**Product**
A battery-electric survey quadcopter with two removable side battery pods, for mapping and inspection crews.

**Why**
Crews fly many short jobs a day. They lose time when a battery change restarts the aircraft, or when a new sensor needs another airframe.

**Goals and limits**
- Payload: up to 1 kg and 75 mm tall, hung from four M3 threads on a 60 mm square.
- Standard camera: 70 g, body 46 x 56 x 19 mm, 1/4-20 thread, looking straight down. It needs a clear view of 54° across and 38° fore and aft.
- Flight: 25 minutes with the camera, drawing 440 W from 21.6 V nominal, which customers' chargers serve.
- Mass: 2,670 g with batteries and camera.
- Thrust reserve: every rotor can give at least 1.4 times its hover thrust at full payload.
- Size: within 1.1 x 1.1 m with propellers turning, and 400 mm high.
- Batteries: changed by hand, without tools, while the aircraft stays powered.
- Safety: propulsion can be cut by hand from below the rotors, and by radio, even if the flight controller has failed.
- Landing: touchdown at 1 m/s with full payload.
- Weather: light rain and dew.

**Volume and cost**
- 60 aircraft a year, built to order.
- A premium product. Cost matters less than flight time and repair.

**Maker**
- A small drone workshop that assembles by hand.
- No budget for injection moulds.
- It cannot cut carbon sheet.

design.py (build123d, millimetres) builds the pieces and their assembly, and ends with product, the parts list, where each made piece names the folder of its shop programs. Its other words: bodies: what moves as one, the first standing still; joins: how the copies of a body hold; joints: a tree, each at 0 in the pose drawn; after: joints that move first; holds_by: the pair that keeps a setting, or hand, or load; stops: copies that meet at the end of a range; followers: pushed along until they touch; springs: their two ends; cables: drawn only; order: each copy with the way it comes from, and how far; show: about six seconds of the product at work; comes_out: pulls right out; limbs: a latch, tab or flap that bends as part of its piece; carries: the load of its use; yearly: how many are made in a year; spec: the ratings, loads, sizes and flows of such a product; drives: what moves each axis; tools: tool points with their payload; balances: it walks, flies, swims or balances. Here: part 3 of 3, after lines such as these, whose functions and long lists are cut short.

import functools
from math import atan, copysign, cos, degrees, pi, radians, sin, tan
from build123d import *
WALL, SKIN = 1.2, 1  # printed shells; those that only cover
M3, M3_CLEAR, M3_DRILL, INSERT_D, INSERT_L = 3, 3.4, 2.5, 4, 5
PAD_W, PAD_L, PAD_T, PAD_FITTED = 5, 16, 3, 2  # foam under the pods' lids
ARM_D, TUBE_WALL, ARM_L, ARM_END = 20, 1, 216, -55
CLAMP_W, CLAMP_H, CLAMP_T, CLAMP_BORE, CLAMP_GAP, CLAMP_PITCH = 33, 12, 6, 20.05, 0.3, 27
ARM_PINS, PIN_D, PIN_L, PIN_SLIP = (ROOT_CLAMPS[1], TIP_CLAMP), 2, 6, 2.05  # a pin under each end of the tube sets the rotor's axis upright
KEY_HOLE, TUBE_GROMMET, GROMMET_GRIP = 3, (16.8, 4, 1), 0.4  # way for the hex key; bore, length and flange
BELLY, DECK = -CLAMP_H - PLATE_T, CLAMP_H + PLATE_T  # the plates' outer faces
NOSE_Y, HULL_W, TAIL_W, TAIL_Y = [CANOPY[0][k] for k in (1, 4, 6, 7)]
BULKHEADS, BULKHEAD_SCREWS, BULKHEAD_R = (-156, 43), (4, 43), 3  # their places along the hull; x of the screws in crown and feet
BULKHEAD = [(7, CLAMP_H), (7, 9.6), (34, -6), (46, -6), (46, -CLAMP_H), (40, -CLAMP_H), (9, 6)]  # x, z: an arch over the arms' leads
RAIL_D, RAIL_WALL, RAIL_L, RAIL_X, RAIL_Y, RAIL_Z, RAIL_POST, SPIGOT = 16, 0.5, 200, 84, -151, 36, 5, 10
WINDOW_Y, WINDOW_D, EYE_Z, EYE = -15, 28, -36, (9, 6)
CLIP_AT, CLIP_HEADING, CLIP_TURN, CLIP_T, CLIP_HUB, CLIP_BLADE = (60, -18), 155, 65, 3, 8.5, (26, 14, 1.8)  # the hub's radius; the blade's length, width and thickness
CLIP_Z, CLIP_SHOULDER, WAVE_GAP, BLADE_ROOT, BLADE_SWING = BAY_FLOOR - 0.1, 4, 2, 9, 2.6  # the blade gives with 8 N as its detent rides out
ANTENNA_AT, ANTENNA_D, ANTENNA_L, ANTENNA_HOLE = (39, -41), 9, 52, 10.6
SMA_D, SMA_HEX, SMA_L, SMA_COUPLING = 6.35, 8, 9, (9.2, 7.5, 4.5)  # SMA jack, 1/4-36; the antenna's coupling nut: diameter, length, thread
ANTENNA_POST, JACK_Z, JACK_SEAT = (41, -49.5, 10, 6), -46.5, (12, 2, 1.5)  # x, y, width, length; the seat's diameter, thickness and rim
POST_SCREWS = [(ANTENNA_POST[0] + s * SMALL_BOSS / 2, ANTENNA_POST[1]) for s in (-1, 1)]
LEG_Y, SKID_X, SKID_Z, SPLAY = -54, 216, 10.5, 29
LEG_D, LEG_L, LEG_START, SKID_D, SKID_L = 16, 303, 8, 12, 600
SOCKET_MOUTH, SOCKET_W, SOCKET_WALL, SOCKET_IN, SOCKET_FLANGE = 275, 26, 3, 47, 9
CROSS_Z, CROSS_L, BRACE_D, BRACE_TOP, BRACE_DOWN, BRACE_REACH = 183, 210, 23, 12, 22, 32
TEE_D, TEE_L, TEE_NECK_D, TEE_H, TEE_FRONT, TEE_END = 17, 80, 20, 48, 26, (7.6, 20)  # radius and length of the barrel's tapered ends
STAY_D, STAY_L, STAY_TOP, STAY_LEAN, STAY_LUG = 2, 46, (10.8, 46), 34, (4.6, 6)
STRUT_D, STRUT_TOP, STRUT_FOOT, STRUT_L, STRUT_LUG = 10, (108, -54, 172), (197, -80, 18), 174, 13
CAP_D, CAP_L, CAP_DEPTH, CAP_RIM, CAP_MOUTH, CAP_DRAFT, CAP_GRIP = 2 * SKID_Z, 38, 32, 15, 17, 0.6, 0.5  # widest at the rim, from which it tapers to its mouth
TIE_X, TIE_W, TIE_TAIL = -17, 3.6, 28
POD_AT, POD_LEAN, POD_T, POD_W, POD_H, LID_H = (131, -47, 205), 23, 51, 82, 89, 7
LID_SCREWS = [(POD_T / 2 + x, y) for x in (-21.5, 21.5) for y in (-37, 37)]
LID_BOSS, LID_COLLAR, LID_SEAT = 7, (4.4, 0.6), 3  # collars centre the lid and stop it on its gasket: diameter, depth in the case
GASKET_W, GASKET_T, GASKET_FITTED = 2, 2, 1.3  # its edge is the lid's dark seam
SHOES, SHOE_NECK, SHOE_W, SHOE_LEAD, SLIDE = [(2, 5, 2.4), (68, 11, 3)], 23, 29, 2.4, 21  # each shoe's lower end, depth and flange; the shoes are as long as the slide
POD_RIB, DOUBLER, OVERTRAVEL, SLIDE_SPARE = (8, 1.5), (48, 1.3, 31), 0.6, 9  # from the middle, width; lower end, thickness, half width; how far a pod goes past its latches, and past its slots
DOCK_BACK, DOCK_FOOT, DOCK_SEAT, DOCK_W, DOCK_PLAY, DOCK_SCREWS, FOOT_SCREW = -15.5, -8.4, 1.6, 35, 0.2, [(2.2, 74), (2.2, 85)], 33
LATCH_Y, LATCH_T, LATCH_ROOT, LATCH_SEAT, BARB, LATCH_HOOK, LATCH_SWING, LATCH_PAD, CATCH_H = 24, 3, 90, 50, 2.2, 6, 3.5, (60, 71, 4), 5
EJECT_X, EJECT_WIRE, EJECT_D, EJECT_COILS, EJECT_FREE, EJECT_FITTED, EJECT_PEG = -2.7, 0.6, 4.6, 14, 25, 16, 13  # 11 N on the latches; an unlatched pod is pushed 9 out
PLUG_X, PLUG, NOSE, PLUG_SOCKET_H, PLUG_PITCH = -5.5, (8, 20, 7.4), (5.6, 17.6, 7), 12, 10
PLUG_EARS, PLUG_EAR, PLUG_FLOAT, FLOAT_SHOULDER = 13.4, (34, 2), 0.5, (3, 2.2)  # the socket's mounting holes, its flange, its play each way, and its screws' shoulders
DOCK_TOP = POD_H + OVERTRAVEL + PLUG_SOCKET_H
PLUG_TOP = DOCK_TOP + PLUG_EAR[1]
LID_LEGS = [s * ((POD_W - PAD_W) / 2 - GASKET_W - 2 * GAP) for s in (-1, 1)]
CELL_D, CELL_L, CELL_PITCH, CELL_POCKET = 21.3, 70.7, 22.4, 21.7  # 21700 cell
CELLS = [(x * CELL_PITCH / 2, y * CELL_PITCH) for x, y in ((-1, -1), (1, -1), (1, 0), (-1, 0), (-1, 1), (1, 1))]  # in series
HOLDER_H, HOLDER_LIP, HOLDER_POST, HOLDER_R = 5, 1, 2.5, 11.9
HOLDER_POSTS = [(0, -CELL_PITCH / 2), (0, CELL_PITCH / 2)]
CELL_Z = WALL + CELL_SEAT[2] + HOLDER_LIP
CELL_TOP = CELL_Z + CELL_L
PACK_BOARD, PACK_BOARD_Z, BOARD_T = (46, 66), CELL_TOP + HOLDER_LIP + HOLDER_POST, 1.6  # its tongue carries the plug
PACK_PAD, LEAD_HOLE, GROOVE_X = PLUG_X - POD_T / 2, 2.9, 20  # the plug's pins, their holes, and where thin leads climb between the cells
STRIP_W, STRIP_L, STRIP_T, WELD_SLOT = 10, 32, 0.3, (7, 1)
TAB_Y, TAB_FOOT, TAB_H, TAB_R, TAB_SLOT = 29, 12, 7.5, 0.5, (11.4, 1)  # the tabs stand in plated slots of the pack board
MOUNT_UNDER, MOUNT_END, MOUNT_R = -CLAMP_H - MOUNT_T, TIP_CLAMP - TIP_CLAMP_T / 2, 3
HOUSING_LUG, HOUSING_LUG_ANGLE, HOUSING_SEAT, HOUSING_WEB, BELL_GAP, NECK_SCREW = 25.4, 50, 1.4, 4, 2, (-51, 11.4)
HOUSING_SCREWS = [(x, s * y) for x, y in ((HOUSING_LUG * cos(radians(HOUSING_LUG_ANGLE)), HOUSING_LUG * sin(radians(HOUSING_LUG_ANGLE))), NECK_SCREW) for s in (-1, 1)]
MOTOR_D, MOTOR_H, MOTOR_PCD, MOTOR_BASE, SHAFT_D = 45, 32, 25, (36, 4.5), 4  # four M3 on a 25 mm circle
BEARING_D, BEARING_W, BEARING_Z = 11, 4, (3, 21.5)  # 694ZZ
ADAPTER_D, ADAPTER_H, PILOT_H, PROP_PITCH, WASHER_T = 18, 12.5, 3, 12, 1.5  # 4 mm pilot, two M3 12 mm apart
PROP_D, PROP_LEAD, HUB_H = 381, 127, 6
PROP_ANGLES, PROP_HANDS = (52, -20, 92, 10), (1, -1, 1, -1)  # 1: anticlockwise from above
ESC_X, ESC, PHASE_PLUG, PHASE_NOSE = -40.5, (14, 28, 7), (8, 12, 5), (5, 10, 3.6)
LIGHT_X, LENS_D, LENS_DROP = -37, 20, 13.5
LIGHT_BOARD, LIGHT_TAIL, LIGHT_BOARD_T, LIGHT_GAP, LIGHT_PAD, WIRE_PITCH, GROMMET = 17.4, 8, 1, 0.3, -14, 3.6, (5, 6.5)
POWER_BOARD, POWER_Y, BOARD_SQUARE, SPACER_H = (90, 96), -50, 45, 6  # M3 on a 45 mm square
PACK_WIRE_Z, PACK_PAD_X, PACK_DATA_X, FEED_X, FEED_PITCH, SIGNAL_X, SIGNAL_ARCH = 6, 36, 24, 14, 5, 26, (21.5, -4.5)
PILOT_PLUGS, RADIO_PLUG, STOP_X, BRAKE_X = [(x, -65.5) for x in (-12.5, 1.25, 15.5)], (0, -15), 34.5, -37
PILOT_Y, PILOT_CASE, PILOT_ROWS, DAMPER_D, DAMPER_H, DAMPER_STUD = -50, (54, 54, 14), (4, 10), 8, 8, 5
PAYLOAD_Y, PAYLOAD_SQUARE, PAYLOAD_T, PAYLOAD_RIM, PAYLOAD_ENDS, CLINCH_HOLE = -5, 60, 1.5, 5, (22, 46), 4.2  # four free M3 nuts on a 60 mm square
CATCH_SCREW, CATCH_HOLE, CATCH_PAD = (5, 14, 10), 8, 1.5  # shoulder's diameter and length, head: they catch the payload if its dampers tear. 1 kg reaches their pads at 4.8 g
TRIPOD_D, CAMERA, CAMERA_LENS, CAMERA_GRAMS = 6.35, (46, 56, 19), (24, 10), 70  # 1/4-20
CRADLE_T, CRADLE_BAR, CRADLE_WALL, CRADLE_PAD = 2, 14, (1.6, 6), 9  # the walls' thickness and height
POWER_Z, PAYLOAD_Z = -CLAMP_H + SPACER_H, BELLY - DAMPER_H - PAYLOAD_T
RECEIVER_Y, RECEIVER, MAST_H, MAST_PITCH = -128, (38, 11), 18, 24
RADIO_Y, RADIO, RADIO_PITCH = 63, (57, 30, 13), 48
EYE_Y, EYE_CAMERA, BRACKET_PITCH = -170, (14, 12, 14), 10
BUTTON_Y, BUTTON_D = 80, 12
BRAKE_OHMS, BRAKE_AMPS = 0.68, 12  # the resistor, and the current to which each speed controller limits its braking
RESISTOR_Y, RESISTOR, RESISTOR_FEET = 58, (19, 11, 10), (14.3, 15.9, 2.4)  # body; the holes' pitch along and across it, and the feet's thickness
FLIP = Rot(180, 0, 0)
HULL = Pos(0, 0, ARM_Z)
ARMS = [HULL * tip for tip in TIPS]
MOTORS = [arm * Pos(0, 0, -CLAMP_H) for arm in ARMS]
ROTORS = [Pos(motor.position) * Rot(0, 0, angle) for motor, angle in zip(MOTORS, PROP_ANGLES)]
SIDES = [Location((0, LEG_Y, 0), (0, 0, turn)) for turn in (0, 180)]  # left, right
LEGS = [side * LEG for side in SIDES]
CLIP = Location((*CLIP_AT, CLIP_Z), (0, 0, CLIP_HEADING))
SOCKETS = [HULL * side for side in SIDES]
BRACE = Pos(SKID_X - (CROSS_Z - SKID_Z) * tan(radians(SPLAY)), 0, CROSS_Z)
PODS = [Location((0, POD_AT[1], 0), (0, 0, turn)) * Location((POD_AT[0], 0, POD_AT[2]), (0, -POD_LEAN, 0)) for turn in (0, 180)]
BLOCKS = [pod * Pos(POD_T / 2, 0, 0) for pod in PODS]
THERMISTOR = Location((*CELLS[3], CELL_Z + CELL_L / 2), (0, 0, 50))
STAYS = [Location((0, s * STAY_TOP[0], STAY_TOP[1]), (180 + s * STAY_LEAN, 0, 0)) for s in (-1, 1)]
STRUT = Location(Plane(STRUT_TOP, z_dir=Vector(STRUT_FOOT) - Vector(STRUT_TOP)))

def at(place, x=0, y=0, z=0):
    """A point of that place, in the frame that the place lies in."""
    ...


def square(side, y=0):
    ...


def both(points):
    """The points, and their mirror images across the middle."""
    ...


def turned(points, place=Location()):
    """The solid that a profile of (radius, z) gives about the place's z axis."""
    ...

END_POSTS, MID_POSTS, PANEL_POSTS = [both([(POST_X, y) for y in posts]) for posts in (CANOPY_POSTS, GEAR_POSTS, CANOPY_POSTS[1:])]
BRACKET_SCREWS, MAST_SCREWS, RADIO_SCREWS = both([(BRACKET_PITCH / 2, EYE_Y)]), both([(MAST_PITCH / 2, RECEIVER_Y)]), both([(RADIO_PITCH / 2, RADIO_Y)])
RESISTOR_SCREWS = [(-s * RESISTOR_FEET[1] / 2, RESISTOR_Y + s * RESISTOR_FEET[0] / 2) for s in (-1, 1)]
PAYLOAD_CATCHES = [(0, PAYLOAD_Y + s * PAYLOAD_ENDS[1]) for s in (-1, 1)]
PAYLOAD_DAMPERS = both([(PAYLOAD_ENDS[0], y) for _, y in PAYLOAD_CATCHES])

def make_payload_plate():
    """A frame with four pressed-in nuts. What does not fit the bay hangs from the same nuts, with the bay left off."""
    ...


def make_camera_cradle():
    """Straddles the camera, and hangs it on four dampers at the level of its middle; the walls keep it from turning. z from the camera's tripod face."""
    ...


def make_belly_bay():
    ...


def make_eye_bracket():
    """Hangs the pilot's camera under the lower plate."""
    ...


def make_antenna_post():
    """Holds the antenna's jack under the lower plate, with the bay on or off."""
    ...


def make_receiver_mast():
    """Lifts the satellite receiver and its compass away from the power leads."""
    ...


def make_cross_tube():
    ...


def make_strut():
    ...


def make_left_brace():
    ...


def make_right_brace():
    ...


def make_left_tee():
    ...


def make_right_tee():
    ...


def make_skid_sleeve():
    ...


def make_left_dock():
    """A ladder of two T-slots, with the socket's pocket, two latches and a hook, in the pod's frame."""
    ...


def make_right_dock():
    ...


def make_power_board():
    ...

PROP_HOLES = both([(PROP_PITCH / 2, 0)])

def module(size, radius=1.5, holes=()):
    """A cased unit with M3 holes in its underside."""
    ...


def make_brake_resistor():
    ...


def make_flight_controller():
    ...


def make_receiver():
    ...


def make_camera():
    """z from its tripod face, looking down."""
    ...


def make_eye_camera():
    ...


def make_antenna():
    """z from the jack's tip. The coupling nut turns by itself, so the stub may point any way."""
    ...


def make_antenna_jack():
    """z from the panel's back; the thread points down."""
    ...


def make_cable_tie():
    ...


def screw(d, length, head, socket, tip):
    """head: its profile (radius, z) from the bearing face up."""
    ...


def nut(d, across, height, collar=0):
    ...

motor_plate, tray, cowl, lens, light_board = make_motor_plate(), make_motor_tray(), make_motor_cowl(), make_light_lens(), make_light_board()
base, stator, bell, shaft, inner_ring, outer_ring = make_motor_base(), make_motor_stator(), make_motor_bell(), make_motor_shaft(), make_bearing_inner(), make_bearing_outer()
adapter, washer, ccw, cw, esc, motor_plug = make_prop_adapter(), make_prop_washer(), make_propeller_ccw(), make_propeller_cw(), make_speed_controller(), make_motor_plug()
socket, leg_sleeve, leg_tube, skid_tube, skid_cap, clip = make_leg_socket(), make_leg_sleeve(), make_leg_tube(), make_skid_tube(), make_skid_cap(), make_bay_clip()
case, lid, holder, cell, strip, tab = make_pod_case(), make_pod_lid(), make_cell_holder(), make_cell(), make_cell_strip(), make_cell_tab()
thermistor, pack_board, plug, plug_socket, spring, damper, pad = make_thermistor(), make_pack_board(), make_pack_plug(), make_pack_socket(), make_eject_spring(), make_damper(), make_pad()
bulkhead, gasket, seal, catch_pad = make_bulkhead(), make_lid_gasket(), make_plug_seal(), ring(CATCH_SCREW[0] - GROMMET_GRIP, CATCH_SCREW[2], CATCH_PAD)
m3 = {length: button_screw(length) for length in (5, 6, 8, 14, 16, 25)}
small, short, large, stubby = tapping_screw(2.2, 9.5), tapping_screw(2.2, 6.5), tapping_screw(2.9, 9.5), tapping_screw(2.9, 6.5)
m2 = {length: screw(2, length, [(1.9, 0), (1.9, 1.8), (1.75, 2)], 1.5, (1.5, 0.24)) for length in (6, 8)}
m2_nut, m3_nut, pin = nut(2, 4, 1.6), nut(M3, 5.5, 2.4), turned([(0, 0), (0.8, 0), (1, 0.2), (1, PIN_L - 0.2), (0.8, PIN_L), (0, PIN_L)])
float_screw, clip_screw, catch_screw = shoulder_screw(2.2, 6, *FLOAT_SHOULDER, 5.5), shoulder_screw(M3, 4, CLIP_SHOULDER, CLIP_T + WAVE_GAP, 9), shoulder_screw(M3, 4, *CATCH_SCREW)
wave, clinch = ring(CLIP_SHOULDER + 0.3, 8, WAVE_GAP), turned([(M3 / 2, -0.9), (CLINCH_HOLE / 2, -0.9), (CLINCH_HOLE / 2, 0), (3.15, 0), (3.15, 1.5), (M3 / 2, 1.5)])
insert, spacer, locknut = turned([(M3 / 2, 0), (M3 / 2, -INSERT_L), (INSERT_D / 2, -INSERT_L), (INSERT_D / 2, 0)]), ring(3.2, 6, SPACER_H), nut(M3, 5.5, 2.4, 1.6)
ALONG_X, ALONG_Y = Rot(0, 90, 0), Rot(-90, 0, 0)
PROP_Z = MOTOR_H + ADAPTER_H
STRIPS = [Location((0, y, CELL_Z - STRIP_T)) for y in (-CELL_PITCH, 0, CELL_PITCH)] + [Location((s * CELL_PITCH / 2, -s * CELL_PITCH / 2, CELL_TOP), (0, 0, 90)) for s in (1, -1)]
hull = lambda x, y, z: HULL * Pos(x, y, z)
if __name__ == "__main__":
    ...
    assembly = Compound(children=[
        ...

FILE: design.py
        *[motor * Pos(0, 0, z) * outer_ring for motor in MOTORS for z in BEARING_Z],  # Bearing outer ring
        *[rotor * Pos(0, 0, z) * inner_ring for rotor in ROTORS for z in BEARING_Z],  # Bearing inner ring
        *[rotor * shaft for rotor in ROTORS],  # Motor shaft
        *[rotor * bell for rotor in ROTORS],  # Motor bell
        *[arm * Pos(x, y, MOUNT_UNDER) * FLIP * m3[6] for arm in ARMS for x, y in square(MOTOR_PCD * cos(radians(45)))],  # Motor screw
        *[motor * Pos(ESC_X, 0, 0) * esc for motor in MOTORS],  # Speed controller
        *[motor * Pos(ESC_X + ESC[0] / 2, 0, 0) * motor_plug for motor in MOTORS],  # Motor plug
        *[arm * tray for arm in ARMS],  # Motor tray
        *[arm * cowl for arm in ARMS],  # Motor cowl
        *[arm * Pos(x, y, MOUNT_UNDER - HOUSING_SEAT) * FLIP * small for arm in ARMS for x, y in HOUSING_SCREWS],  # Housing screw
        *[arm * Pos(LIGHT_X, 0, MOUNT_UNDER) * lens for arm in ARMS],  # Light lens
        *[arm * Pos(LIGHT_X, 0, MOUNT_UNDER) * FLIP * light_board for arm in ARMS],  # Light board
        *[rotor * Pos(0, 0, MOTOR_H) * adapter for rotor in ROTORS],  # Prop adapter
        *[rotor * Pos(0, 0, PROP_Z) * ccw for rotor in ROTORS[::2]],  # Propeller CCW
        *[rotor * Pos(0, 0, PROP_Z) * cw for rotor in ROTORS[1::2]],  # Propeller CW
        *[rotor * Pos(0, 0, PROP_Z + HUB_H) * washer for rotor in ROTORS],  # Prop washer
        *[rotor * Pos(x, y, PROP_Z + HUB_H + WASHER_T) * m3[25] for rotor in ROTORS for x, y in PROP_HOLES],  # Prop screw

        *[place * socket for place in SOCKETS],  # Leg socket

        *[place * CLIP * FLIP * insert for place in SOCKETS],  # Clip insert
        *[hull(x, y, BELLY - SOCKET_FLANGE) * FLIP * m3[16] for x, y in MID_POSTS],  # Socket screw
        *[leg * Pos(0, 0, LEG_START) * leg_tube for leg in LEGS],  # Leg tube
        *[side * SIDES[0].inverse() * PODS[0] * leg_sleeve for side in SIDES],  # Leg sleeve
        SIDES[0] * BRACE * make_left_brace(),  # Left brace-1
        SIDES[1] * BRACE * make_right_brace(),  # Right brace-1
        Pos(-CROSS_L / 2, LEG_Y, CROSS_Z) * ALONG_X * make_cross_tube(),  # Cross tube-1
        Pos(TIE_X, LEG_Y, CROSS_Z) * make_cable_tie(),  # Cable tie-1
        LEGS[0] * make_left_tee(),  # Left tee-1
        LEGS[1] * make_right_tee(),  # Right tee-1
        *[LEGS[1] * stay * turned([(0, 0), (STAY_D / 2, 0), (STAY_D / 2, STAY_L), (0, STAY_L)]) for stay in STAYS],  # Stay
        STRUT * make_strut(),  # Strut-1
        *[leg * Pos(0, -SKID_L / 2, 0) * ALONG_Y * skid_tube for leg in LEGS],  # Skid tube
        LEGS[0] * Pos(0, TEE_L - TEE_FRONT, 0) * ALONG_Y * make_skid_sleeve(),  # Skid sleeve-1
        *[Pos(x, LEG_Y + s * (SKID_L / 2 - CAP_DEPTH), SKID_Z) * Rot(-90 * s, 0, 0) * skid_cap for x in (SKID_X, -SKID_X) for s in (-1, 1)],  # Skid cap

        PODS[0] * make_left_dock(),  # Left dock-1
        PODS[1] * make_right_dock(),  # Right dock-1
        *[pod * Pos(DOCK_BACK + DOCK_SEAT, s * y, z) * ALONG_X * stubby for pod, s in zip(PODS, (1, -1)) for y, z in DOCK_SCREWS],  # Dock screw
        *[pod * Pos(DOCK_FOOT + WALL, s * (LEG_Y - POD_AT[1]), FOOT_SCREW) * ALONG_X * short for pod, s in zip(PODS, (1, -1))],  # Foot screw
        *[pod * Pos(EJECT_X, 0, SHOES[0][0] + SLIDE) * spring for pod in PODS],  # Eject spring
        *[pod * Pos(PLUG_X, 0, POD_H + OVERTRAVEL) * plug_socket for pod in PODS],  # Pack socket
        *[pod * Pos(PLUG_X, s * PLUG_EARS, DOCK_TOP) * float_screw for pod in PODS for s in (1, -1)],  # Plug screw
        *[pod * Pos(PLUG_X, 0, PACK_BOARD_Z + BOARD_T) * plug for pod in PODS],  # Pack plug
        *[pod * case for pod in PODS],  # Pod case
        *[pod * seal for pod in PODS],  # Plug seal
        *[pod * Pos(0, 0, POD_H) * lid for pod in PODS],  # Pod lid
        *[pod * Pos(0, 0, POD_H + GASKET_FITTED - GASKET_T) * gasket for pod in PODS],  # Lid gasket
        *[block * Location((0, y, CELL_TOP + HOLDER_LIP + PAD_FITTED), (0, 0, 90)) * FLIP * pad for block in BLOCKS for y in LID_LEGS],  # Lid pad
        *[pod * Pos(x, y, POD_H + LID_SEAT) * small for pod in PODS for x, y in LID_SCREWS],  # Lid screw
        *[block * end * holder for block in BLOCKS for end in (Pos(0, 0, CELL_Z) * FLIP, Pos(0, 0, CELL_TOP))],  # Cell holder
        *[block * (Pos(x, y, CELL_Z) if k % 2 else Pos(x, y, CELL_TOP) * FLIP) * cell for block in BLOCKS for k, (x, y) in enumerate(CELLS)],  # Cell
        *[block * place * strip for block in BLOCKS for place in STRIPS],  # Cell strip
        *[block * Location((s * CELL_PITCH / 2, s * TAB_Y, CELL_TOP), (0, 0, s * 90)) * tab for block in BLOCKS for s in (-1, 1)],  # Cell tab
        *[block * THERMISTOR * thermistor for block in BLOCKS],  # Thermistor
        *[block * Pos(0, 0, PACK_BOARD_Z) * pack_board for block in BLOCKS],  # Pack board
        *[block * Pos(x, y, PACK_BOARD_Z + BOARD_T) * short for block in BLOCKS for x, y in HOLDER_POSTS],  # Pack screw

        hull(0, POWER_Y, POWER_Z) * make_power_board(),  # Power board-1
        *[hull(x, y, -CLAMP_H) * spacer for x, y in square(BOARD_SQUARE, POWER_Y)],  # Spacer
        *[hull(x, y, BELLY) * FLIP * m3[14] for x, y in square(BOARD_SQUARE, POWER_Y)],  # Board screw
        *[hull(x, y, POWER_Z + BOARD_T) * locknut for x, y in square(BOARD_SQUARE, POWER_Y)],  # Board nut
        hull(0, RESISTOR_Y, -CLAMP_H) * Rot(0, 0, 90) * make_brake_resistor(),  # Brake resistor-1
        *[hull(x, y, RESISTOR_FEET[2] - CLAMP_H) * m2[6] for x, y in RESISTOR_SCREWS],  # Resistor screw
        *[hull(x, y, BELLY) * FLIP * m2_nut for x, y in RESISTOR_SCREWS],  # Resistor nut
        *[hull(x, y, DECK) * damper for x, y in square(BOARD_SQUARE, PILOT_Y)],  # Pilot damper
        *[hull(x, y, BELLY - DAMPER_H) * damper for x, y in PAYLOAD_DAMPERS],  # Damper
        *[hull(x, y, 0) * end * m3_nut for end in (Pos(0, 0, CLAMP_H) * FLIP, Pos(0, 0, DECK + DAMPER_H + 2)) for x, y in square(BOARD_SQUARE, PILOT_Y)],  # Damper nut
        *[hull(x, y, 0) * end * m3_nut for end in (Pos(0, 0, -CLAMP_H), Pos(0, 0, PAYLOAD_Z) * FLIP) for x, y in PAYLOAD_DAMPERS],  # Damper nut
        *[hull(x, y, PAYLOAD_Z - DAMPER_H) * damper for x, y in square(PAYLOAD_SQUARE, PAYLOAD_Y)],  # Camera damper
        *[hull(x, y, PAYLOAD_Z - DAMPER_H - CRADLE_T) * FLIP * m3_nut for x, y in square(PAYLOAD_SQUARE, PAYLOAD_Y)],  # Damper nut
        *[hull(x, y, BELLY) * FLIP * catch_screw for x, y in PAYLOAD_CATCHES],  # Catch screw
        *[hull(x, y, BELLY - CATCH_SCREW[1]) * catch_pad for x, y in PAYLOAD_CATCHES],  # Catch pad
        *[hull(x, y, -CLAMP_H) * clinch for x, y in PAYLOAD_CATCHES],  # Catch nut
        *[hull(x, y, CLAMP_H) * FLIP * m3[5] for x, y in RADIO_SCREWS],  # Module screw
        *[hull(x, y, PAYLOAD_Z + PAYLOAD_T) * clinch for x, y in square(PAYLOAD_SQUARE, PAYLOAD_Y)],  # Payload nut
        hull(0, PILOT_Y, DECK + DAMPER_H) * make_flight_controller(),  # Flight controller-1
        hull(0, RADIO_Y, DECK) * module(RADIO, holes=both([(RADIO_PITCH / 2, 0)])),  # Radio-1
        hull(0, RECEIVER_Y, DECK) * make_receiver_mast(),  # Receiver mast-1
        *[hull(x, y, CLAMP_H) * FLIP * small for x, y in MAST_SCREWS],  # Mast screw
        hull(0, RECEIVER_Y, DECK + MAST_H) * make_receiver(),  # Satellite receiver-1
        hull(0, 0, PAYLOAD_Z) * make_payload_plate(),  # Payload plate-1
        hull(0, 0, PAYLOAD_Z - CRADLE_T) * make_camera_cradle(),  # Camera cradle-1
        hull(0, WINDOW_Y, PAYLOAD_Z - CRADLE_T) * make_camera(),  # Mapping camera-1
        hull(0, WINDOW_Y, PAYLOAD_Z) * screw(TRIPOD_D, 6.5, [(6, 0), (6, 2), (5, 3)], 4, (5, 0.6)),  # Camera screw-1
        hull(0, EYE_Y, 0) * make_eye_bracket(),  # Eye bracket-1
        *[hull(x, y, -CLAMP_H) * small for x, y in BRACKET_SCREWS],  # Bracket screw
        hull(0, EYE_Y, EYE_Z) * make_eye_camera(),  # Pilot camera-1
        HULL * make_belly_bay(),  # Belly bay-1
        HULL * make_antenna_post(),  # Antenna post-1
        *[hull(x, y, -CLAMP_H) * short for x, y in POST_SCREWS],  # Post screw
        hull(*ANTENNA_AT, JACK_Z) * make_antenna_jack(),  # Antenna jack-1
        hull(*ANTENNA_AT, JACK_Z - JACK_SEAT[1]) * FLIP * nut(SMA_D, SMA_HEX, 2),  # Antenna nut-1
        hull(*ANTENNA_AT, JACK_Z - SMA_L) * make_antenna(),  # Antenna-1
        SOCKETS[0] * CLIP * clip,  # Left clip-1
        SOCKETS[1] * CLIP * clip,  # Right clip-1
        *[place * CLIP * Pos(0, 0, -CLIP_T) * FLIP * wave for place in SOCKETS],  # Clip washer
        *[place * CLIP * FLIP * clip_screw for place in SOCKETS],  # Clip screw
    ])


# ---------------------------------------------------------------- the product

UP, DOWN, OUT, IN, AFT, FORE = (0, 0, 1), (0, 0, -1), (1, 0, 0), (-1, 0, 0), (0, 1, 0), (0, -1, 0)


def way(place, direction):
    return tuple(Vector(at(place, *direction)) - place.position)


def copies(piece, first, count=1):
    return [f"{piece}-{k}" for k in range(first, first + count)]


def share(piece, k, count=1):
    """The copies of a piece that belong to arm, pod or side k, counted from 0."""
    return copies(piece, k * count + 1, count)


def put(names, direction=UP, travel=40):
    return {"put": [names] if isinstance(names, str) else names, "from": direction, "travel": travel}


def group(name, steps, direction=UP, travel=60):
    return [{"group": name, "steps": steps}, put("@" + name, direction, travel)]


def lead(d, colour, *stops, body="frame"):
    """stops: (place, point, direction), in that place's frame."""
    return {"d": d, "finish": f"{colour} rubber", "through": [[body, at(place, *point), way(place, direction)] for place, point, direction in stops]}


def arm_leads(k):
    arm, sx, sy = ARMS[k], (-1, 1, 1, -1)[k], (-1, -1, 1, 1)[k]
    edge, inward, inside = POWER_Y + sy * POWER_BOARD[1] / 2, (0, sy, 0), -sx * sy  # inside: the arm's side that lies inside the bend
    root, plug_z, top, hole = ARM_END - ARM_L, POWER_Z + BOARD_T + 2.4, ESC[2] - CLAMP_H, LIGHT_X + LIGHT_PAD
    turn_y = at(arm, root)[1]

    def run(x, y, z, bend):
        """From the plug at x, to the place where it begins to bend, and along the tube at y and z."""
        return [(HULL, (sx * x, edge, plug_z), inward), (HULL, (sx * bend[0], *bend[1:]), inward), (arm, (root, y, z), OUT), (arm, (ARM_END - 3, y, z), OUT)]

    feeds = [lead(2.8, colour, *run(x, inside * s * 3.6, -5.2, (x, turn_y - sy * 36, -5.2)), (arm, (ESC_X - ESC[0] / 2, inside * s * 3.6, -6.5), OUT))
             for s, colour in ((sx * sy, "red"), (-sx * sy, "black")) for x in [FEED_X + s * FEED_PITCH / 2]]
    signal = lead(1.6, "white", *run(SIGNAL_X, inside * 5, 1.5, (SIGNAL_ARCH[0], BULKHEADS[sy > 0], SIGNAL_ARCH[1])), (arm, (ESC_X - 4, inside * 5, 1.5), OUT), (arm, (ESC_X + 2.5, inside * 5, top), DOWN))
    light = [lead(1.1, colour, (arm, (hole + 9, s * 1.2, top), UP), (arm, (hole + 4.5, s * 1.2, top + 4.5), IN), (arm, (hole, s * 1.2, top), DOWN), (arm, (hole, s * WIRE_PITCH / 2, MOUNT_UNDER), DOWN))
             for s, colour in ((1, "green"), (-1, "black"))]
    phases = [lead(2.2, colour, (MOTORS[k], (ESC_X + ESC[0] / 2 + PHASE_PLUG[0], y, 3), OUT), (MOTORS[k], (0.3 - MOTOR_BASE[0] / 2, y, 3), OUT)) for y, colour in ((-3, "red"), (0, "yellow"), (3, "black"))]
    return [*feeds, signal, *light, *phases]


def pack_leads(k):
    pod, block, s = PODS[k], BLOCKS[k], (1, -1)[k]
    board, half, inner = POWER_Z + BOARD_T, CELL_PITCH / 2, functools.partial(lead, body=POD_NAMES[k])
    out = []
    for d, colour, y, x, z in ((4.2, "red", PLUG_PITCH / 2, PACK_PAD_X, board), (4.2, "black", -PLUG_PITCH / 2, PACK_PAD_X, board), (1.6, "white", 0, PACK_DATA_X, board + 4)):
        across = POD_AT[1] + s * y
        out.append(lead(d, colour, (pod, (PLUG_X, y, PLUG_TOP), UP), (HULL, (s * (HULL_W + 9), across, PACK_WIRE_Z + 1), (-s, 0, 0)), (HULL, (s * (x + 17), across, PACK_WIRE_Z), (-s, 0, -0.1)), (HULL, (s * x, across, z), (-s * 0.5, 0, -1))))
    for x, y, groove in ((1, -CELL_PITCH, -half), (1, 0, half), (-1, CELL_PITCH, half)):  # taps of the lower strips
        turn = 1 if groove > y else -1
        out.append(inner(1, "blue", (block, (x * 6, y + turn * 2, CELL_Z - STRIP_T - 0.5), (x, 0, -0.4)), (block, (x * (GROOVE_X - 2), groove - turn * 5, 2.6), (x * 0.5, turn, 0)), (block, (x * GROOVE_X, groove, 9), UP), (block, (x * GROOVE_X, groove, PACK_BOARD_Z), UP)))
    out += [inner(1, "blue", (block, (x * half, -x * half, CELL_TOP + STRIP_T), UP), (block, (x * half, -x * half, PACK_BOARD_Z), UP)) for x in (1, -1)]
    return out + [inner(1.2, "white", (block * THERMISTOR, (-CELL_D / 2 - 0.8, 0, 4), UP), (block, (-GROOVE_X, -half, CELL_TOP - 10), UP), (block, (-GROOVE_X, -half, PACK_BOARD_Z), UP))]


def body_leads():
    front, rear, rows = PILOT_Y - PILOT_CASE[1] / 2 + 1, PILOT_Y + PILOT_CASE[1] / 2 - 1, [DECK + DAMPER_H + z for z in PILOT_ROWS]
    plug_z, radio_y, camera_z = POWER_Z + BOARD_T + 2.4, RADIO_Y - RADIO[1] / 2, PAYLOAD_Z - CRADLE_T - CAMERA[2] / 2
    plug_top, loft_z, edge, (jack_x, jack_y), terminal = plug_z + 2, CLAMP_H - 4, POWER_Y + POWER_BOARD[1] / 2, ANTENNA_AT, RESISTOR[0] / 2 + 3
    arch, arch_z, riser, under, tag_z = BULKHEADS[1], BULKHEAD[-1][1] - 3.5, FEED_X + 7, BELLY - 3.5, RESISTOR[2] / 2 + 1 - CLAMP_H
    hull = lambda d, colour, *stops: lead(d, colour, *[(HULL, point, direction) for point, direction in stops])
    return [*[hull(2.5, colour, ((x, y, plug_top), UP), ((x, y - 9, loft_z), FORE), ((x, front - 10, loft_z), FORE), ((x, front - 19, (loft_z + rows[0]) / 2), UP), ((to, front - 10, rows[0]), AFT), ((to, front, rows[0]), AFT))
              for (x, y), to, colour in zip(PILOT_PLUGS, (-10, 0, 10), ("red", "white", "grey"))],
            hull(3, "black", ((0, RECEIVER_Y + RECEIVER[0] / 2, DECK + MAST_H + 4), AFT), ((0, front, rows[1]), AFT)),
            hull(2.5, "black", ((0, rear, rows[0]), AFT), ((0, radio_y, rows[0] - 3), AFT)),
            hull(2.5, "red", ((*RADIO_PLUG, plug_top), UP), ((RADIO_PLUG[0] - 4, RADIO_PLUG[1] + 20, DECK + 6), AFT), ((-10, radio_y, DECK + 6), AFT)),
            hull(1.6, "red", ((STOP_X, edge, plug_z), AFT), ((STOP_X - 12, 25, arch_z + 1), (-1, 1, 0)), ((5, arch, arch_z), (-0.4, 1, 0)), ((0, BUTTON_Y - 18, loft_z), AFT), ((0, BUTTON_Y - 6, loft_z + 0.5), AFT), ((0, BUTTON_Y, BELLY + 16), DOWN)),
            hull(2.8, "orange", ((BRAKE_X + FEED_PITCH / 2, edge, plug_z), AFT), ((BRAKE_X + 10, 16, arch_z), (1, 1, 0.1)), ((-8, 30, arch_z), (1, 1, 0)), ((0, RESISTOR_Y - terminal, tag_z), (0.1, 1, -1))),
            hull(2.8, "orange", ((BRAKE_X - FEED_PITCH / 2, edge, plug_z), AFT), ((BRAKE_X + 7, 20, arch_z), (1, 1, 0.1)), ((-6, arch, arch_z), (0.5, 1, 0)), ((-1, RESISTOR_Y + 6, arch_z + 0.5), (0.1, 1, 0)), ((0, RESISTOR_Y + terminal, tag_z), DOWN)),
            hull(2, "black", ((jack_x, jack_y, JACK_Z + 6), UP), ((jack_x, jack_y, under - 9), UP), ((jack_x - 2, jack_y + 10, under), (-0.4, 1, 0)), ((riser + 1.5, 0, under), (-0.3, 1, 0)), ((riser, 9, under + 9), UP),
                 ((riser, 9, DECK - 2), UP), ((riser, 18, DECK + 7), AFT), ((riser, radio_y, DECK + 7), AFT)),
            hull(3, "black", ((0, edge, plug_z), AFT), ((0, 12, plug_z), AFT), ((0, 28, (plug_z + camera_z) / 2), DOWN), ((0, WINDOW_Y + CAMERA[1] / 2, camera_z), FORE)),
            hull(2, "yellow", ((0, EYE_Y + EYE_CAMERA[1] / 2, EYE_Z), AFT), ((0, -119, BELLY), (0, 0.6, 1)), ((0, -103, plug_z), AFT), ((0, POWER_Y - POWER_BOARD[1] / 2, plug_z), AFT))]


def motor_parts(k):
    return [name for piece, count in (("Motor base", 1), ("Motor stator", 1), ("Bearing outer ring", 2), ("Bearing inner ring", 2), ("Motor shaft", 1), ("Motor bell", 1), ("Motor plug", 1)) for name in share(piece, k, count)]


def propeller(k):
    return share("Propeller CCW" if PROP_HANDS[k] > 0 else "Propeller CW", k // 2)


def side_steps(k):
    hand, out, inward = HANDS[k], (OUT, IN)[k], (IN, OUT)[k]
    steps = [put(f"{hand} panel-1"), put(share("Panel insert", k)), put(share("Side rail", k), FORE), put(f"{hand} cheek-1", FORE), put(f"{hand} spar-1", inward),
             put(share("Cheek screw", k, 3) + share("Spar screw", k), out), put(share("Spar nut", k, 4), inward)]
    return group(f"{hand} side", steps, UP, 80)


def arm_steps(k):
    """An arm is finished and wired on the bench, laid on the lower plate and plugged in from above."""
    halves, screws, (root_pin, tip_pin), arm = share("Root clamp", k, 4), share("Root clamp screw", k, 4), share("Arm pin", k, 2), ARMS[k]
    mount = [put(share("Motor plate", k)), put(tip_pin, DOWN), put(share("Grommet", k)), put(share("Light board", k), DOWN), put(share("Speed controller", k)),
             {"put": motor_parts(k), "path": [way(arm, (PHASE_NOSE[0] + 0.5, 0, 0)), (0, 0, 40)]}, put(share("Motor screw", k, 4), DOWN)]
    steps = [put(share("Arm tube", k)), *[put(name, way(arm, end), 10) for name, end in zip(share("Tube grommet", k, 2), (IN, OUT))],
             put(halves[0], DOWN), *group(f"pinned clamp {k + 1}", [put(halves[2]), put(root_pin, DOWN)], DOWN), put(halves[1::2]), put(screws[::2], DOWN), put(screws[1::2]),
             *group(f"drive {k + 1}", mount, DOWN), put(share("Motor cap", k)), put(share("Cap screw", k, 4)),
             *group(f"tray {k + 1}", [put(share("Motor tray", k)), put(share("Light lens", k))], DOWN), put(share("Motor cowl", k)), put(share("Housing screw", k, 4), DOWN)]
    return group(f"arm {k + 1}", steps, UP, 80)


def gear_steps():
    """The landing gear is bonded on a jig, and goes on as one; clips and docks are screwed to it."""
    down = [way(leg, DOWN) for leg in LEGS]
    tops = [[put(share("Leg socket", k)), put(share("Clip insert", k), DOWN)] for k in range(2)]
    right_tee = [put("Right tee-1"), *[put(name, way(LEGS[1] * stay, DOWN), STAY_L + 10) for name, stay in zip(copies("Stay", 1, 2), STAYS)]]
    steps = [*tops[1], put("Leg tube-2", down[1], 130), put("Leg sleeve-2", down[1], 290), put("Right brace-1", down[1], 230), put("Cross tube-1", OUT), put("Left brace-1", OUT), put("Leg tube-1", down[0], 160),
             put("Leg sleeve-1", way(LEGS[0], UP), 130), *group("left socket", tops[0], way(LEGS[0], UP), 60), *group("right tee", right_tee, down[1]), put("Left tee-1", down[0], 60), put("Strut-1", way(STRUT, UP), STRUT_L + 20),
             put(copies("Skid tube", 1, 2), FORE, 400), put("Skid sleeve-1", AFT, 280), put(["Skid cap-1", "Skid cap-3"], FORE), put(["Skid cap-2", "Skid cap-4"], AFT), {"put": ["Cable tie-1"], "in_place": "tied"}]
    docks = [step for k, hand in enumerate(HANDS) for out in [way(PODS[k], OUT)] for step in (
        *group(f"{hand} dock", [put(f"{hand} dock-1"), put(share("Eject spring", k), way(PODS[k], DOWN), 45), put(share("Pack socket", k), out), put(share("Plug screw", k, 2), way(PODS[k], UP))], out),
        put(share("Dock screw", k, 2) + share("Foot screw", k), out))]
    return [*group("landing gear", steps, DOWN), put(copies("Socket screw", 1, 4), DOWN), *docks]


def pack_steps(k):
    up, down = way(PODS[k], UP), way(PODS[k], DOWN)
    lower, upper = share("Cell holder", k, 2)
    strips = share("Cell strip", k, 5)
    block = [put(lower, up), put(share("Cell", k, 6), up, 90), put(upper, up), put(share("Thermistor", k), way(BLOCKS[k] * THERMISTOR, IN)), put(strips[:3], down), put(strips[3:] + share("Cell tab", k, 2), up),
             *group(f"board {k + 1}", [put(share("Pack board", k), up), put(share("Pack plug", k), up)], up), put(share("Pack screw", k, 2), up)]
    lid = [put(share("Pod lid", k), up), put(share("Lid gasket", k) + share("Lid pad", k, 2), down)]
    pack = [put(share("Pod case", k), up), *group(f"cells {k + 1}", block, up, 100), {"put": share("Plug seal", k), "in_place": "poured"}, *group(f"lid {k + 1}", lid, up), put(share("Lid screw", k, 4), up)]
    return [{"group": f"pack {k + 1}", "steps": pack}, {"put": [f"@pack {k + 1}"], "path": [way(PODS[k], (0, 0, -SLIDE - 1)), way(PODS[k], (60, 0, 0))]}]


def pod_parts(k):
    return [name for piece, count in (("Pod case", 1), ("Pod lid", 1), ("Lid gasket", 1), ("Lid pad", 2), ("Lid screw", 4), ("Cell holder", 2), ("Cell", 6), ("Cell strip", 5), ("Cell tab", 2), ("Thermistor", 1),
                                      ("Pack board", 1), ("Pack screw", 2), ("Pack plug", 1), ("Plug seal", 1)) for name in share(piece, k, count)]


def latches(k):
    """The two arms of a dock, which bend inward."""
    box = lambda s: [[-SHOES[1][1] - 0.1, min(s * (DOCK_W / 2 + 2), s * (LATCH_Y + 5)), LATCH_SEAT - 10], [0, max(s * (DOCK_W / 2 + 2), s * (LATCH_Y + 5)), LATCH_ROOT]]
    return [{"name": f"{POD_NAMES[k]} latch {n}", "of": f"{HANDS[k]} dock-1", "box": box(s), "at": at(PODS[k], PLUG_X, s * (LATCH_Y - LATCH_T / 2), LATCH_ROOT), "axis": way(PODS[k], (-s, 0, 0)), "range": [0, LATCH_SWING]} for n, s in ((1, -1), (2, 1))]


def blade(k):
    """The springy part of a bay clip, which carries its detent."""
    (length, width, thick), place = CLIP_BLADE, SOCKETS[k] * CLIP
    return {"name": f"{CLIP_NAMES[k]} blade", "of": f"{HANDS[k]} clip-1", "box": [[BLADE_ROOT, -width, -CLIP_T], [length + 1, width, 1]], "at": at(place, BLADE_ROOT, 0, -thick / 2), "axis": way(place, AFT), "range": [0, BLADE_SWING]}


def made(name, material, finish, **more):
    return {name: {"folder": name.lower().replace(" ", "_"), "material": material, "finish": finish, **more}}


def bought(name, what, finish=None, **more):
    return {name: {"bought": what, **({"finish": finish} if finish else {}), **more}}


def thread(male, d, pitch, point, depth):
    return {"male": male, "d": d, "pitch": pitch, "from": point, "to": (*point[:2], point[2] + depth)}


HANDS, ROTOR_NAMES = ("Left", "Right"), ("front right rotor", "front left rotor", "rear left rotor", "rear right rotor")
POD_NAMES, CLIP_NAMES = ("left pod", "right pod"), ("left clip", "right clip")
POD_RANGE = [-OVERTRAVEL, SLIDE + SLIDE_SPARE]  # at its lower end a pod hangs on the dock's hook; it comes off sideways between 21 and 24
GREY, BLACK, CARBON, ANODISED = "#6f747e paint", "#1c1f24 plastic", "#15181d plastic", "#1a1c20 anodised aluminium"
PLATE_ALLOY = "aluminium 7075-T6"
MOTOR = "brushless outrunner motor 4010, 380 rpm/V, 6S, 25 A, 18 slots, 24 magnets, two 694ZZ bearings, keyed 3-pole plug"
PIECES = [
    *[made(name, "PA12", GREY) for name in ("Canopy", "Left panel", "Right panel", "Left cheek", "Right cheek", "Root sleeve", "Belly bay", "Motor tray", "Motor cowl", "Leg socket", "Pod case", "Pod lid")],
    *[made(name, "PA12", "#858a95 paint") for name in ("Left brace", "Right brace", "Left tee", "Right tee", "Skid sleeve")], made("Skid cap", "rubber EPDM", "#858a95 rubber"),
    *[made(name, "PA12", BLACK) for name in ("Left dock", "Right dock", "Leg sleeve", "Cell holder", "Camera cradle", "Eye bracket", "Receiver mast", "Antenna post")], made("Lid gasket", "foam", "black foam"),
    *[made(name, PLATE_ALLOY, ANODISED) for name in ("Lower plate", "Upper plate", "Payload plate")],
    *[made(name, "aluminium 6061-T6", ANODISED) for name in ("Left spar", "Right spar", "Bulkhead", "Root clamp", "Motor cap", "Motor plate", "Prop adapter", "Prop washer")],
    made("Left clip", "PA12", "#a8202c plastic", folder="bay_clip"), made("Right clip", "PA12", BLACK, folder="bay_clip"),
    made("Eject spring", "stainless steel 304", "stainless steel"),
    made("Light lens", "PETG", "#1f9e55 plastic"),
    *[made(name, "copper", "nickel") for name in ("Cell strip", "Cell tab")],
    *[made(name, "FR4", "green plastic") for name in ("Power board", "Pack board", "Light board")],
    # Most of the arms' fibres run lengthwise; the outer ply is glass, which keeps the carbon from the anodised clamps
    *[bought(name, f"roll-wrapped carbon tube {d} x {d - 2 * wall:g}, {length} long{more}", CARBON, material="carbon fibre", grams=round(1.5e-3 * pi * (d - wall) * wall * length))
      for name, d, wall, length, more in (("Arm tube", ARM_D, TUBE_WALL, ARM_L, f", 95 GPa lengthwise, black glass outer ply, two holes {PIN_SLIP} in line"), ("Side rail", RAIL_D, RAIL_WALL, RAIL_L, ""),
                                          ("Leg tube", LEG_D, TUBE_WALL, LEG_L, ""), ("Cross tube", LEG_D, TUBE_WALL, CROSS_L, ""), ("Skid tube", SKID_D, TUBE_WALL, SKID_L, ""), ("Strut", STRUT_D, TUBE_WALL, STRUT_L, ""))],
    bought("Motor base", MOTOR, ANODISED, grams=13, threads=[thread(False, M3, 0.5, (x, y, 0), MOTOR_BASE[1]) for x, y in square(MOTOR_PCD * cos(radians(45)))]),
    bought("Motor stator", MOTOR, "copper", grams=58), bought("Motor shaft", MOTOR, "steel", grams=3), bought("Motor plug", MOTOR, "#d9b310 plastic", grams=1),
    bought("Motor bell", MOTOR, ANODISED, grams=32, threads=[thread(False, M3, 0.5, (x, y, MOTOR_H), -7) for x, y in PROP_HOLES]),
    bought("Bearing outer ring", MOTOR, "steel", grams=1.2), bought("Bearing inner ring", MOTOR, "steel", grams=0.5),
    bought("Propeller CCW", "carbon propeller 15 x 5, anticlockwise", CARBON, material="carbon fibre", grams=21), bought("Propeller CW", "carbon propeller 15 x 5, clockwise", CARBON, material="carbon fibre", grams=21),
    bought("Speed controller", f"sensorless brushless speed controller 6S 40 A, DShot, braking limited to {BRAKE_AMPS} A, with keyed motor socket and short-proof 5 V lamp outlet", "#23407a plastic", grams=9),
    bought("Flight controller", "flight controller module 5 V 2.5 W with IMU, barometer and two supply inputs", "#3a3d44 plastic", grams=35),
    bought("Satellite receiver", "GNSS receiver 5 V 0.5 W with compass and buzzer", BLACK, grams=16),
    bought("Radio", "control, telemetry and video radio 2.4 GHz 7 to 30 V 4 W, with switch output", "aluminium", grams=24, threads=[thread(False, M3, 0.5, (x, y, 0), 5) for x, y in both([(RADIO_PITCH / 2, 0)])]),
    bought("Antenna", "right-angle stub antenna 2.4 GHz, screw-on, SMA plug with free coupling nut", "#5c616b plastic", grams=6, threads=[thread(False, SMA_D, 0.706, (0, 0, 0), SMA_COUPLING[2])]),
    bought("Antenna jack", "SMA bulkhead jack with lead", "brass", grams=2, threads=[thread(True, SMA_D, 0.706, (0, 0, 0), -SMA_L)]),

    bought("Antenna nut", "SMA nut 1/4-36", "brass", grams=0.4, threads=[thread(False, SMA_D, 0.706, (0, 0, 0), 2)]),
    bought("Arming button", "sealed latching stop button M12, 36 V 1 A", "black plastic", grams=4, threads=[thread(True, BUTTON_D, 0.75, (0, 0, 0), -8)]),
    bought("Button nut", "panel nut M12 x 0.75", "steel", grams=0.9, threads=[thread(False, BUTTON_D, 0.75, (0, 0, 0), 2)]),
    bought("Brake resistor", f"aluminium-housed wirewound resistor {BRAKE_OHMS} ohm 15 W, for pulses of 70 J", "aluminium", grams=7),
    # The lens sees 19 degrees fore and aft; the cross tube begins at 25, the cable tie's tail at 22
    bought("Mapping camera", "mapping camera 12 V 3 W, lens 54 x 38 degrees", BLACK, grams=CAMERA_GRAMS, threads=[thread(False, TRIPOD_D, 1.27, (0, 0, 0), -6)]),
    bought("Camera screw", "camera screw 1/4-20 x 6.5", "stainless steel", grams=3, threads=[thread(True, TRIPOD_D, 1.27, (0, 0, 0), -6.5)]),
    bought("Pilot camera", "nano camera 14 x 14, 5 to 36 V 0.6 W", BLACK, grams=3),
    # The rotors hover at 62 Hz or more. The flight controller swings at 34 Hz, the camera on its own dampers at 18 Hz, and a 1 kg payload on the frame's at 20 Hz, 0.6 down
    *[bought(name, f"{kind} bobbin damper 8 x 8, {rate} N/mm, M3 studs", finish, grams=1, threads=[thread(True, M3, 0.5, (0, 0, 0), -DAMPER_STUD), thread(True, M3, 0.5, (0, 0, DAMPER_H), DAMPER_STUD)])
      for name, kind, rate, finish in (("Damper", "bonded silicone rubber, tension-rated", 4, "#3b6fb5 rubber"), ("Pilot damper", "silicone gel", 0.4, "#d8d8d0 rubber"), ("Camera damper", "silicone gel", 0.25, "#d9a13b rubber"))],
    bought("Catch pad", f"silicone washer {CATCH_SCREW[0] - GROMMET_GRIP:g} x {CATCH_SCREW[2]} x {CATCH_PAD}", "black rubber", material="silicone", grams=0.1),
    bought("Plug seal", "two-part polyurethane potting compound for electronics, Shore A 30, non-slumping", "black rubber", material="polyurethane rubber", grams=0.8),
    bought("Cell", "lithium-ion cell 21700, 3.6 V 5 Ah, 45 A, 70 A peak, sleeved, with insulating ring", "#3f8f7a plastic", material="steel DC01", grams=69),
    bought("Thermistor", "NTC thermistor 10k, surface probe", "black plastic", grams=0.3),
    *[bought(name, f"keyed splash-proof blind-mate battery {kind}, 60 A, 90 A peak, 2 power and 2 data contacts", "#d9b310 plastic", grams=5) for name, kind in (("Pack plug", "plug for a board"), ("Pack socket", "socket, floating"))],
    bought("Grommet", "silicone sleeve grommet for a 6.5 hole", "black rubber", material="silicone", grams=0.1), bought("Tube grommet", "flanged sleeve grommet for an 18 bore", "black rubber", material="rubber EPDM", grams=0.3),
    bought("Stay", f"pultruded carbon rod {STAY_D}, {STAY_L} long", CARBON, material="carbon fibre", grams=0.2),
    bought("Lid pad", f"self-adhesive EPDM foam pad {PAD_W} x {PAD_L} x {PAD_T}", "black foam", material="foam", grams=0.1),
    bought("Cable tie", "cable tie 3.6 x 100", "#b9bcc4 plastic", grams=0.4), bought("Spacer", "nylon spacer 6 x 3.2 x 6", "white plastic", material="PA6", grams=0.1), bought("Board nut", "ISO10511 M3"),
    *[bought(name, f"INSERT M3x{INSERT_L}") for name in ("Panel insert", "Clip insert")], *[bought(name, "CLINCH M3", "stainless steel") for name in ("Payload nut", "Catch nut")],  # of hardened stainless
    bought("Arm pin", f"ISO2338 {PIN_D}x{PIN_L}", "stainless steel"), bought("Damper nut", "ISO4032 M3"), bought("Resistor screw", "ISO4762 M2x6"), bought("Resistor nut", "ISO4032 M2"),
    bought("Cheek screw", "ISO4762 M2x8", "#2a2c30 stainless steel"), bought("Spar screw", "ISO4762 M2x6", "#2a2c30 stainless steel"), bought("Spar nut", "ISO4032 M2"),
    bought("Clip washer", f"wave spring with shim ends for a {CLIP_SHOULDER} shaft, 8 outside, free 3.5, 30 N at {WAVE_GAP}", "stainless steel", material="stainless spring steel 301", grams=0.15),
    bought("Clip screw", f"shoulder screw M3 x 4, shoulder {CLIP_SHOULDER} x {CLIP_T + WAVE_GAP}", "#2a2c30 stainless steel", grams=1.3, threads=[thread(True, M3, 0.5, (0, 0, 0), -4)]),
    bought("Catch screw", f"shoulder screw M3 x 4, shoulder {CATCH_SCREW[0]} x {CATCH_SCREW[1]}", "aluminium", grams=1.2, threads=[thread(True, M3, 0.5, (0, 0, 0), -4)]),
    bought("Plug screw", f"float mounting screw for plastics 2.2 x 6, shoulder {FLOAT_SHOULDER[0]} x {FLOAT_SHOULDER[1]}", "stainless steel", grams=0.5, threads=[thread(True, 2.2, -0.8, (0, 0, 0), -6)]),
    # Screws that go into metal are fitted with medium thread locker, and the leads, which are drawn only, with the pieces that they end on
    *[bought(name, f"ISO7380 M3x{length}", "#2a2c30 stainless steel") for name, length in (("Root clamp screw", 16), ("Plate screw", 6), ("Cap screw", 14), ("Canopy screw", 8), ("Motor screw", 6), ("Prop screw", 25), ("Socket screw", 16),
                                                                                        ("Board screw", 14), ("Module screw", 5), ("Frame screw", 6))],
    *[bought(name, f"TAPPING {size}", "#2a2c30 stainless steel") for name, size in (("Sleeve screw", "2.2x9.5"), ("Panel screw", "2.9x9.5"), ("Post screw", "2.2x6.5"), ("Housing screw", "2.2x9.5"), ("Dock screw", "2.9x6.5"),
                                                                                  ("Foot screw", "2.2x6.5"), ("Lid screw", "2.2x9.5"), ("Pack screw", "2.2x6.5"), ("Mast screw", "2.2x9.5"), ("Bracket screw", "2.2x9.5"))],
]
STRIP_CELLS = ((0, 1), (2, 3), (4, 5), (1, 2), (3, 4))

product = {
    "name": "Survey quadcopter with two side battery pods",
    "yearly": 60,
    "pieces": {name: piece for entry in PIECES for name, piece in entry.items()},
    "bodies": {"frame": ["Lower plate-1"],
               **{name: [*share("Motor bell", k), *share("Motor shaft", k), *share("Bearing inner ring", k, 2), *share("Prop adapter", k), *propeller(k), *share("Prop washer", k), *share("Prop screw", k, 2)] for k, name in enumerate(ROTOR_NAMES)},
               **{name: pod_parts(k) for k, name in enumerate(POD_NAMES)}, **{name: [f"{hand} clip-1"] for name, hand in zip(CLIP_NAMES, HANDS)}},
    "joins": [
        *[[name, f"Arm tube-{k + 1}", "clamp"] for k in range(4) for name in share("Root clamp", k, 4) + share("Motor plate", k) + share("Motor cap", k)],
        *[[pin, name, "press"] for k in range(4) for pin, name in zip(share("Arm pin", k, 2), (share("Root clamp", k, 4)[2], f"Motor plate-{k + 1}"))],
        *[[name, "Payload plate-1", "press"] for name in copies("Payload nut", 1, 4)], *[[name, "Lower plate-1", "press"] for name in copies("Catch nut", 1, 2)],
        *[[f"Catch pad-{k}", f"Catch screw-{k}", "press"] for k in (1, 2)],
        *[[f"{a}-{k}", f"{b}-{k}", "glue"] for k in range(1, 5) for a, b in (("Speed controller", "Motor plate"), ("Light board", "Motor plate"), ("Light lens", "Motor tray"))],
        *[[f"Grommet-{k}", f"Motor plate-{k}", "press"] for k in range(1, 5)],
        *[[name, f"Arm tube-{k + 1}", "press"] for k in range(4) for name in share("Tube grommet", k, 2)],
        *[join for k, hand in enumerate(HANDS) for n in [k + 1] for join in (
            # The inserts are knurled, and melted into holes that are 0.5 under the knurl
            [f"Panel insert-{n}", f"{hand} panel-1", "press"], [f"Clip insert-{n}", f"Leg socket-{n}", "press"],
            *[[f"Side rail-{n}", f"{hand} {piece}-1", "glue"] for piece in ("panel", "cheek")],
            *[[f"Leg tube-{n}", name, "glue"] for name in (f"Leg socket-{n}", f"Leg sleeve-{n}", f"{hand} brace-1", f"{hand} tee-1")],
            ["Cross tube-1", f"{hand} brace-1", "glue"],
            [f"Skid tube-{n}", f"{hand} tee-1", "glue"], *[[f"Skid tube-{n}", name, "press"] for name in share("Skid cap", k, 2)],
            [f"Eject spring-{n}", f"{hand} dock-1", "glue"], *[[name, f"Pod lid-{n}", "glue"] for name in share("Lid pad", k, 2) + share("Lid gasket", k)],
            *[[f"Plug seal-{n}", f"{piece}-{n}", "glue"] for piece in ("Pod case", "Pack board", "Pack plug")],
            *[[cell, holder, "glue"] for cell in share("Cell", k, 6) for holder in share("Cell holder", k, 2)],  # so that vibration does not work on the welds
            # Nickel-plated and slotted, the links are welded by a pulsed fibre laser
            *[[name, f"Cell-{6 * k + c + 1}", "weld"] for name, cells in zip(share("Cell strip", k, 5) + share("Cell tab", k, 2), STRIP_CELLS + ((0,), (5,))) for c in cells],
            *[[name, f"Pack board-{n}", "solder"] for name in share("Cell tab", k, 2) + share("Pack plug", k)],
            [f"Thermistor-{n}", f"Cell-{6 * k + 4}", "glue"])],
        *[[name, "Right tee-1", "glue"] for name in copies("Stay", 1, 2)], ["Strut-1", "Left brace-1", "glue"], ["Strut-1", "Left tee-1", "glue"], ["Skid sleeve-1", "Skid tube-1", "glue"], ["Cable tie-1", "Cross tube-1", "tie"],
        ["Satellite receiver-1", "Receiver mast-1", "glue"], ["Pilot camera-1", "Eye bracket-1", "glue"],
    ],
    "joints": [*[{"name": name, "type": "hinge", "on": "frame", "moves": name, "at": at(MOTORS[k], z=MOTOR_H / 2), "axis": (0, 0, PROP_HANDS[k])} for k, name in enumerate(ROTOR_NAMES)],
               *[{"name": name, "type": "slide", "on": "frame", "moves": name, "at": at(PODS[k], PLUG_X, 0, POD_H / 2), "axis": way(PODS[k], DOWN), "range": POD_RANGE, "comes_out": True,
                  "after": {latch["name"]: LATCH_SWING for latch in latches(k)}, "holds_by": [f"{HANDS[k]} dock-1", f"Pod case-{k + 1}"]} for k, name in enumerate(POD_NAMES)],
               *[{"name": name, "type": "hinge", "on": "frame", "moves": name, "at": at(SOCKETS[k] * CLIP), "axis": DOWN, "range": [0, CLIP_TURN], "holds_by": [f"Clip washer-{k + 1}", f"{HANDS[k]} clip-1"]} for k, name in enumerate(CLIP_NAMES)]],
    "limbs": [*latches(0), *latches(1), blade(0), blade(1)],
    "followers": [{"joint": name, "between": [name, "Belly bay-1"], "toward": -1} for name in (blade(0)["name"], blade(1)["name"])],
    "stops": [*[{"joint": name, "at": angle, "between": [f"{HANDS[k]} clip-1", f"Leg socket-{k + 1}"]} for k, name in enumerate(CLIP_NAMES) for angle in (0, CLIP_TURN)],
              *[{"joint": name, "at": end, "between": [f"Pod case-{k + 1}", f"{HANDS[k]} dock-1"]} for k, name in enumerate(POD_NAMES) for end in POD_RANGE]],
    "springs": [{"copy": f"Eject spring-{k + 1}", "from": ["frame", at(PODS[k], EJECT_X, 0, SHOES[0][0] + SLIDE + EJECT_FITTED)], "to": [name, at(PODS[k], EJECT_X, 0, SHOES[0][0] + SLIDE)]} for k, name in enumerate(POD_NAMES)],
    # 380 rpm/V is 0.025 N m/A: 0.19 N m in hover, 0.3 at 12 A for good, 0.4 at 16 A and 6,200 rpm
    "drives": [{"joint": name, "by": share("Motor stator", k) + share("Motor bell", k), "rated": 0.3, "peak": 0.4, "speed": 6200 * 6, "brake": False} for k, name in enumerate(ROTOR_NAMES)],
    "tools": [{"on": "Payload plate-1", "at": at(HULL, 0, PAYLOAD_Y, PAYLOAD_Z), "payload_kg": 1}],
    "balances": True,
    # Rails
    #   21.6 V, 20 A in hover, 31 A with full payload, 65 A peak: two 6S 5 Ah packs, either of which can carry it alone. Each goes through its pack board
    #     (cell taps, thermistor, fuses, cut-off switches in the plus lead), keyed plug and 12 AWG leads to an ideal diode and a drive switch on the power board
    #   21.6 V, 2 A, from ahead of both drive switches: radio and three converters, each behind a fuse of its own
    #   5 V, 1 A, twice: flight controller, which takes whichever is good, and satellite receiver, and nothing else
    #   12 V, 2 A: payload (fused 1.5 A, on two pairs of contacts) and pilot camera (fused 0.2 A)
    #   5 V, 0.1 A, four times: each speed controller's lamp outlet
    # Loads
    #   motors 1 to 4, 16 A peak each: three phase leads and a keyed plug in the 40 A speed controller in the neck; that has two 16 AWG leads from an XT30 plug
    #     on the power board and a twisted signal pair, inside the arm. No encoder or brake: the controller senses the windings, and brakes through them
    #   brake resistor, 41 A in pulses: two 16 AWG leads from an XT30 plug on the power board. Its chopper takes 1,030 W and holds the bus under 28 V;
    #     from 6,200 rpm the rotors return 720 W at their braking limit of 12 A, and would return 935 W at 16 A
    #   lights 1 to 4: two leads each, from the speed controller beside it
    #   arming button, under the tail and below the rotors: a lead to the power board. Latched in, it opens both drive switches without the flight controller,
    #     and so does the radio's switch output from afar
    #   flight controller: both supplies with the bus voltage, motor and trigger outputs, pack data, on three leads from the power board, whose plugs have 6, 8 and 5 pins;
    #     the payload's has 7, so none fits another's socket
    #   satellite receiver and radio: a lead each to the flight controller
    #   radio: supply, video and stop from the power board, coax to the jack on the antenna post; mapping camera and pilot camera: a lead each from the power board
    "cables": [*[c for k in range(4) for c in arm_leads(k)], *[c for k in range(2) for c in pack_leads(k)], *body_leads()],
    "order": [
        put("Lower plate-1"), put(copies("Catch nut", 1, 2)), put(copies("Damper", 1, 4), DOWN), put(copies("Damper nut", 9, 4)),
        *group("eye", [put("Eye bracket-1"), put("Pilot camera-1", AFT)], DOWN), put(copies("Bracket screw", 1, 2)),
        *group("antenna post", [put("Antenna post-1"), put("Antenna jack-1"), put("Antenna nut-1", DOWN)], DOWN), put(copies("Post screw", 1, 2)),
        put("Brake resistor-1"), put(copies("Resistor screw", 1, 2)), put([*copies("Resistor nut", 1, 2), "Arming button-1"], DOWN), put("Button nut-1"),
        put(copies("Spacer", 1, 4)), put("Power board-1"), put(copies("Board screw", 1, 4), DOWN), put(copies("Board nut", 1, 4)),
        {"group": "payload frame", "steps": [put("Payload plate-1"), put(copies("Payload nut", 1, 4))]}, {"put": ["@payload frame"], "path": [(0, 0, -10), (-5, 0, 0), (0, 0, -50)]}, put(copies("Damper nut", 13, 4), DOWN),
        *[step for k in (1, 2) for step in group(f"catch {k}", [put(f"Catch screw-{k}"), put(f"Catch pad-{k}")], DOWN)],
        *side_steps(0), *side_steps(1), put(copies("Frame screw", 1, 6) + copies("Panel screw", 1, 2), DOWN),
        *[step for k in range(4) for step in arm_steps(k)], put(copies("Plate screw", 1, 8), DOWN), put(copies("Bulkhead", 1, 2)), put(copies("Frame screw", 7, 4), DOWN),
        *group("deck", [put("Upper plate-1"), put(copies("Pilot damper", 1, 4)), put("Radio-1"), put(copies("Damper nut", 1, 4) + copies("Module screw", 1, 2), DOWN), put("Flight controller-1"), put(copies("Damper nut", 5, 4)),
                        put("Receiver mast-1"), put(copies("Mast screw", 1, 2), DOWN), put("Satellite receiver-1")]),
        put(copies("Plate screw", 9, 8) + copies("Frame screw", 11, 12)), put(copies("Root sleeve", 1, 4)), put(copies("Sleeve screw", 1, 8), DOWN),
        *gear_steps(),
        put(copies("Camera damper", 1, 4), DOWN), *group("payload", [put("Camera cradle-1"), put("Mapping camera-1", DOWN), put("Camera screw-1")], DOWN, 45), put(copies("Damper nut", 17, 4), DOWN),
        {"put": ["Belly bay-1"], "path": [(0, 0, -51), (0, -260, 0)]}, put("Antenna-1", DOWN, 15),
        put([f"{hand} clip-1" for hand in HANDS], DOWN, 15), put(copies("Clip washer", 1, 2), DOWN), put(copies("Clip screw", 1, 2), DOWN, 80),
        put("Canopy-1", UP, 90), put(copies("Canopy screw", 1, 4)),
        *pack_steps(0), *pack_steps(1),
        put(copies("Prop adapter", 1, 4)), put([name for k in range(4) for name in propeller(k)]), put(copies("Prop washer", 1, 4)), put(copies("Prop screw", 1, 8)),
    ],
    "show": [*[{"move": {name: 360}, "seconds": 0.5} for name in ROTOR_NAMES], {"light": True, "seconds": 0.3}, {"move": {name: 1080 for name in ROTOR_NAMES}, "seconds": 1.2, "steady": True},
             {"move": {name: 3960 for name in ROTOR_NAMES}, "seconds": 2.5, "steady": True}],
    "carries": [{"on": ["Payload plate-1"], "newtons": 10}],
    "spec": {"grams": 2600 + CAMERA_GRAMS, "volts": 21.6, "watts": 440, "run_hours": 0.42, "mates": [["Payload plate-1", "holes 60"]],
             "loads": [{"on": f"Motor base-{k + 1}", "newtons": 18, "way": UP} for k in range(4)]},
}
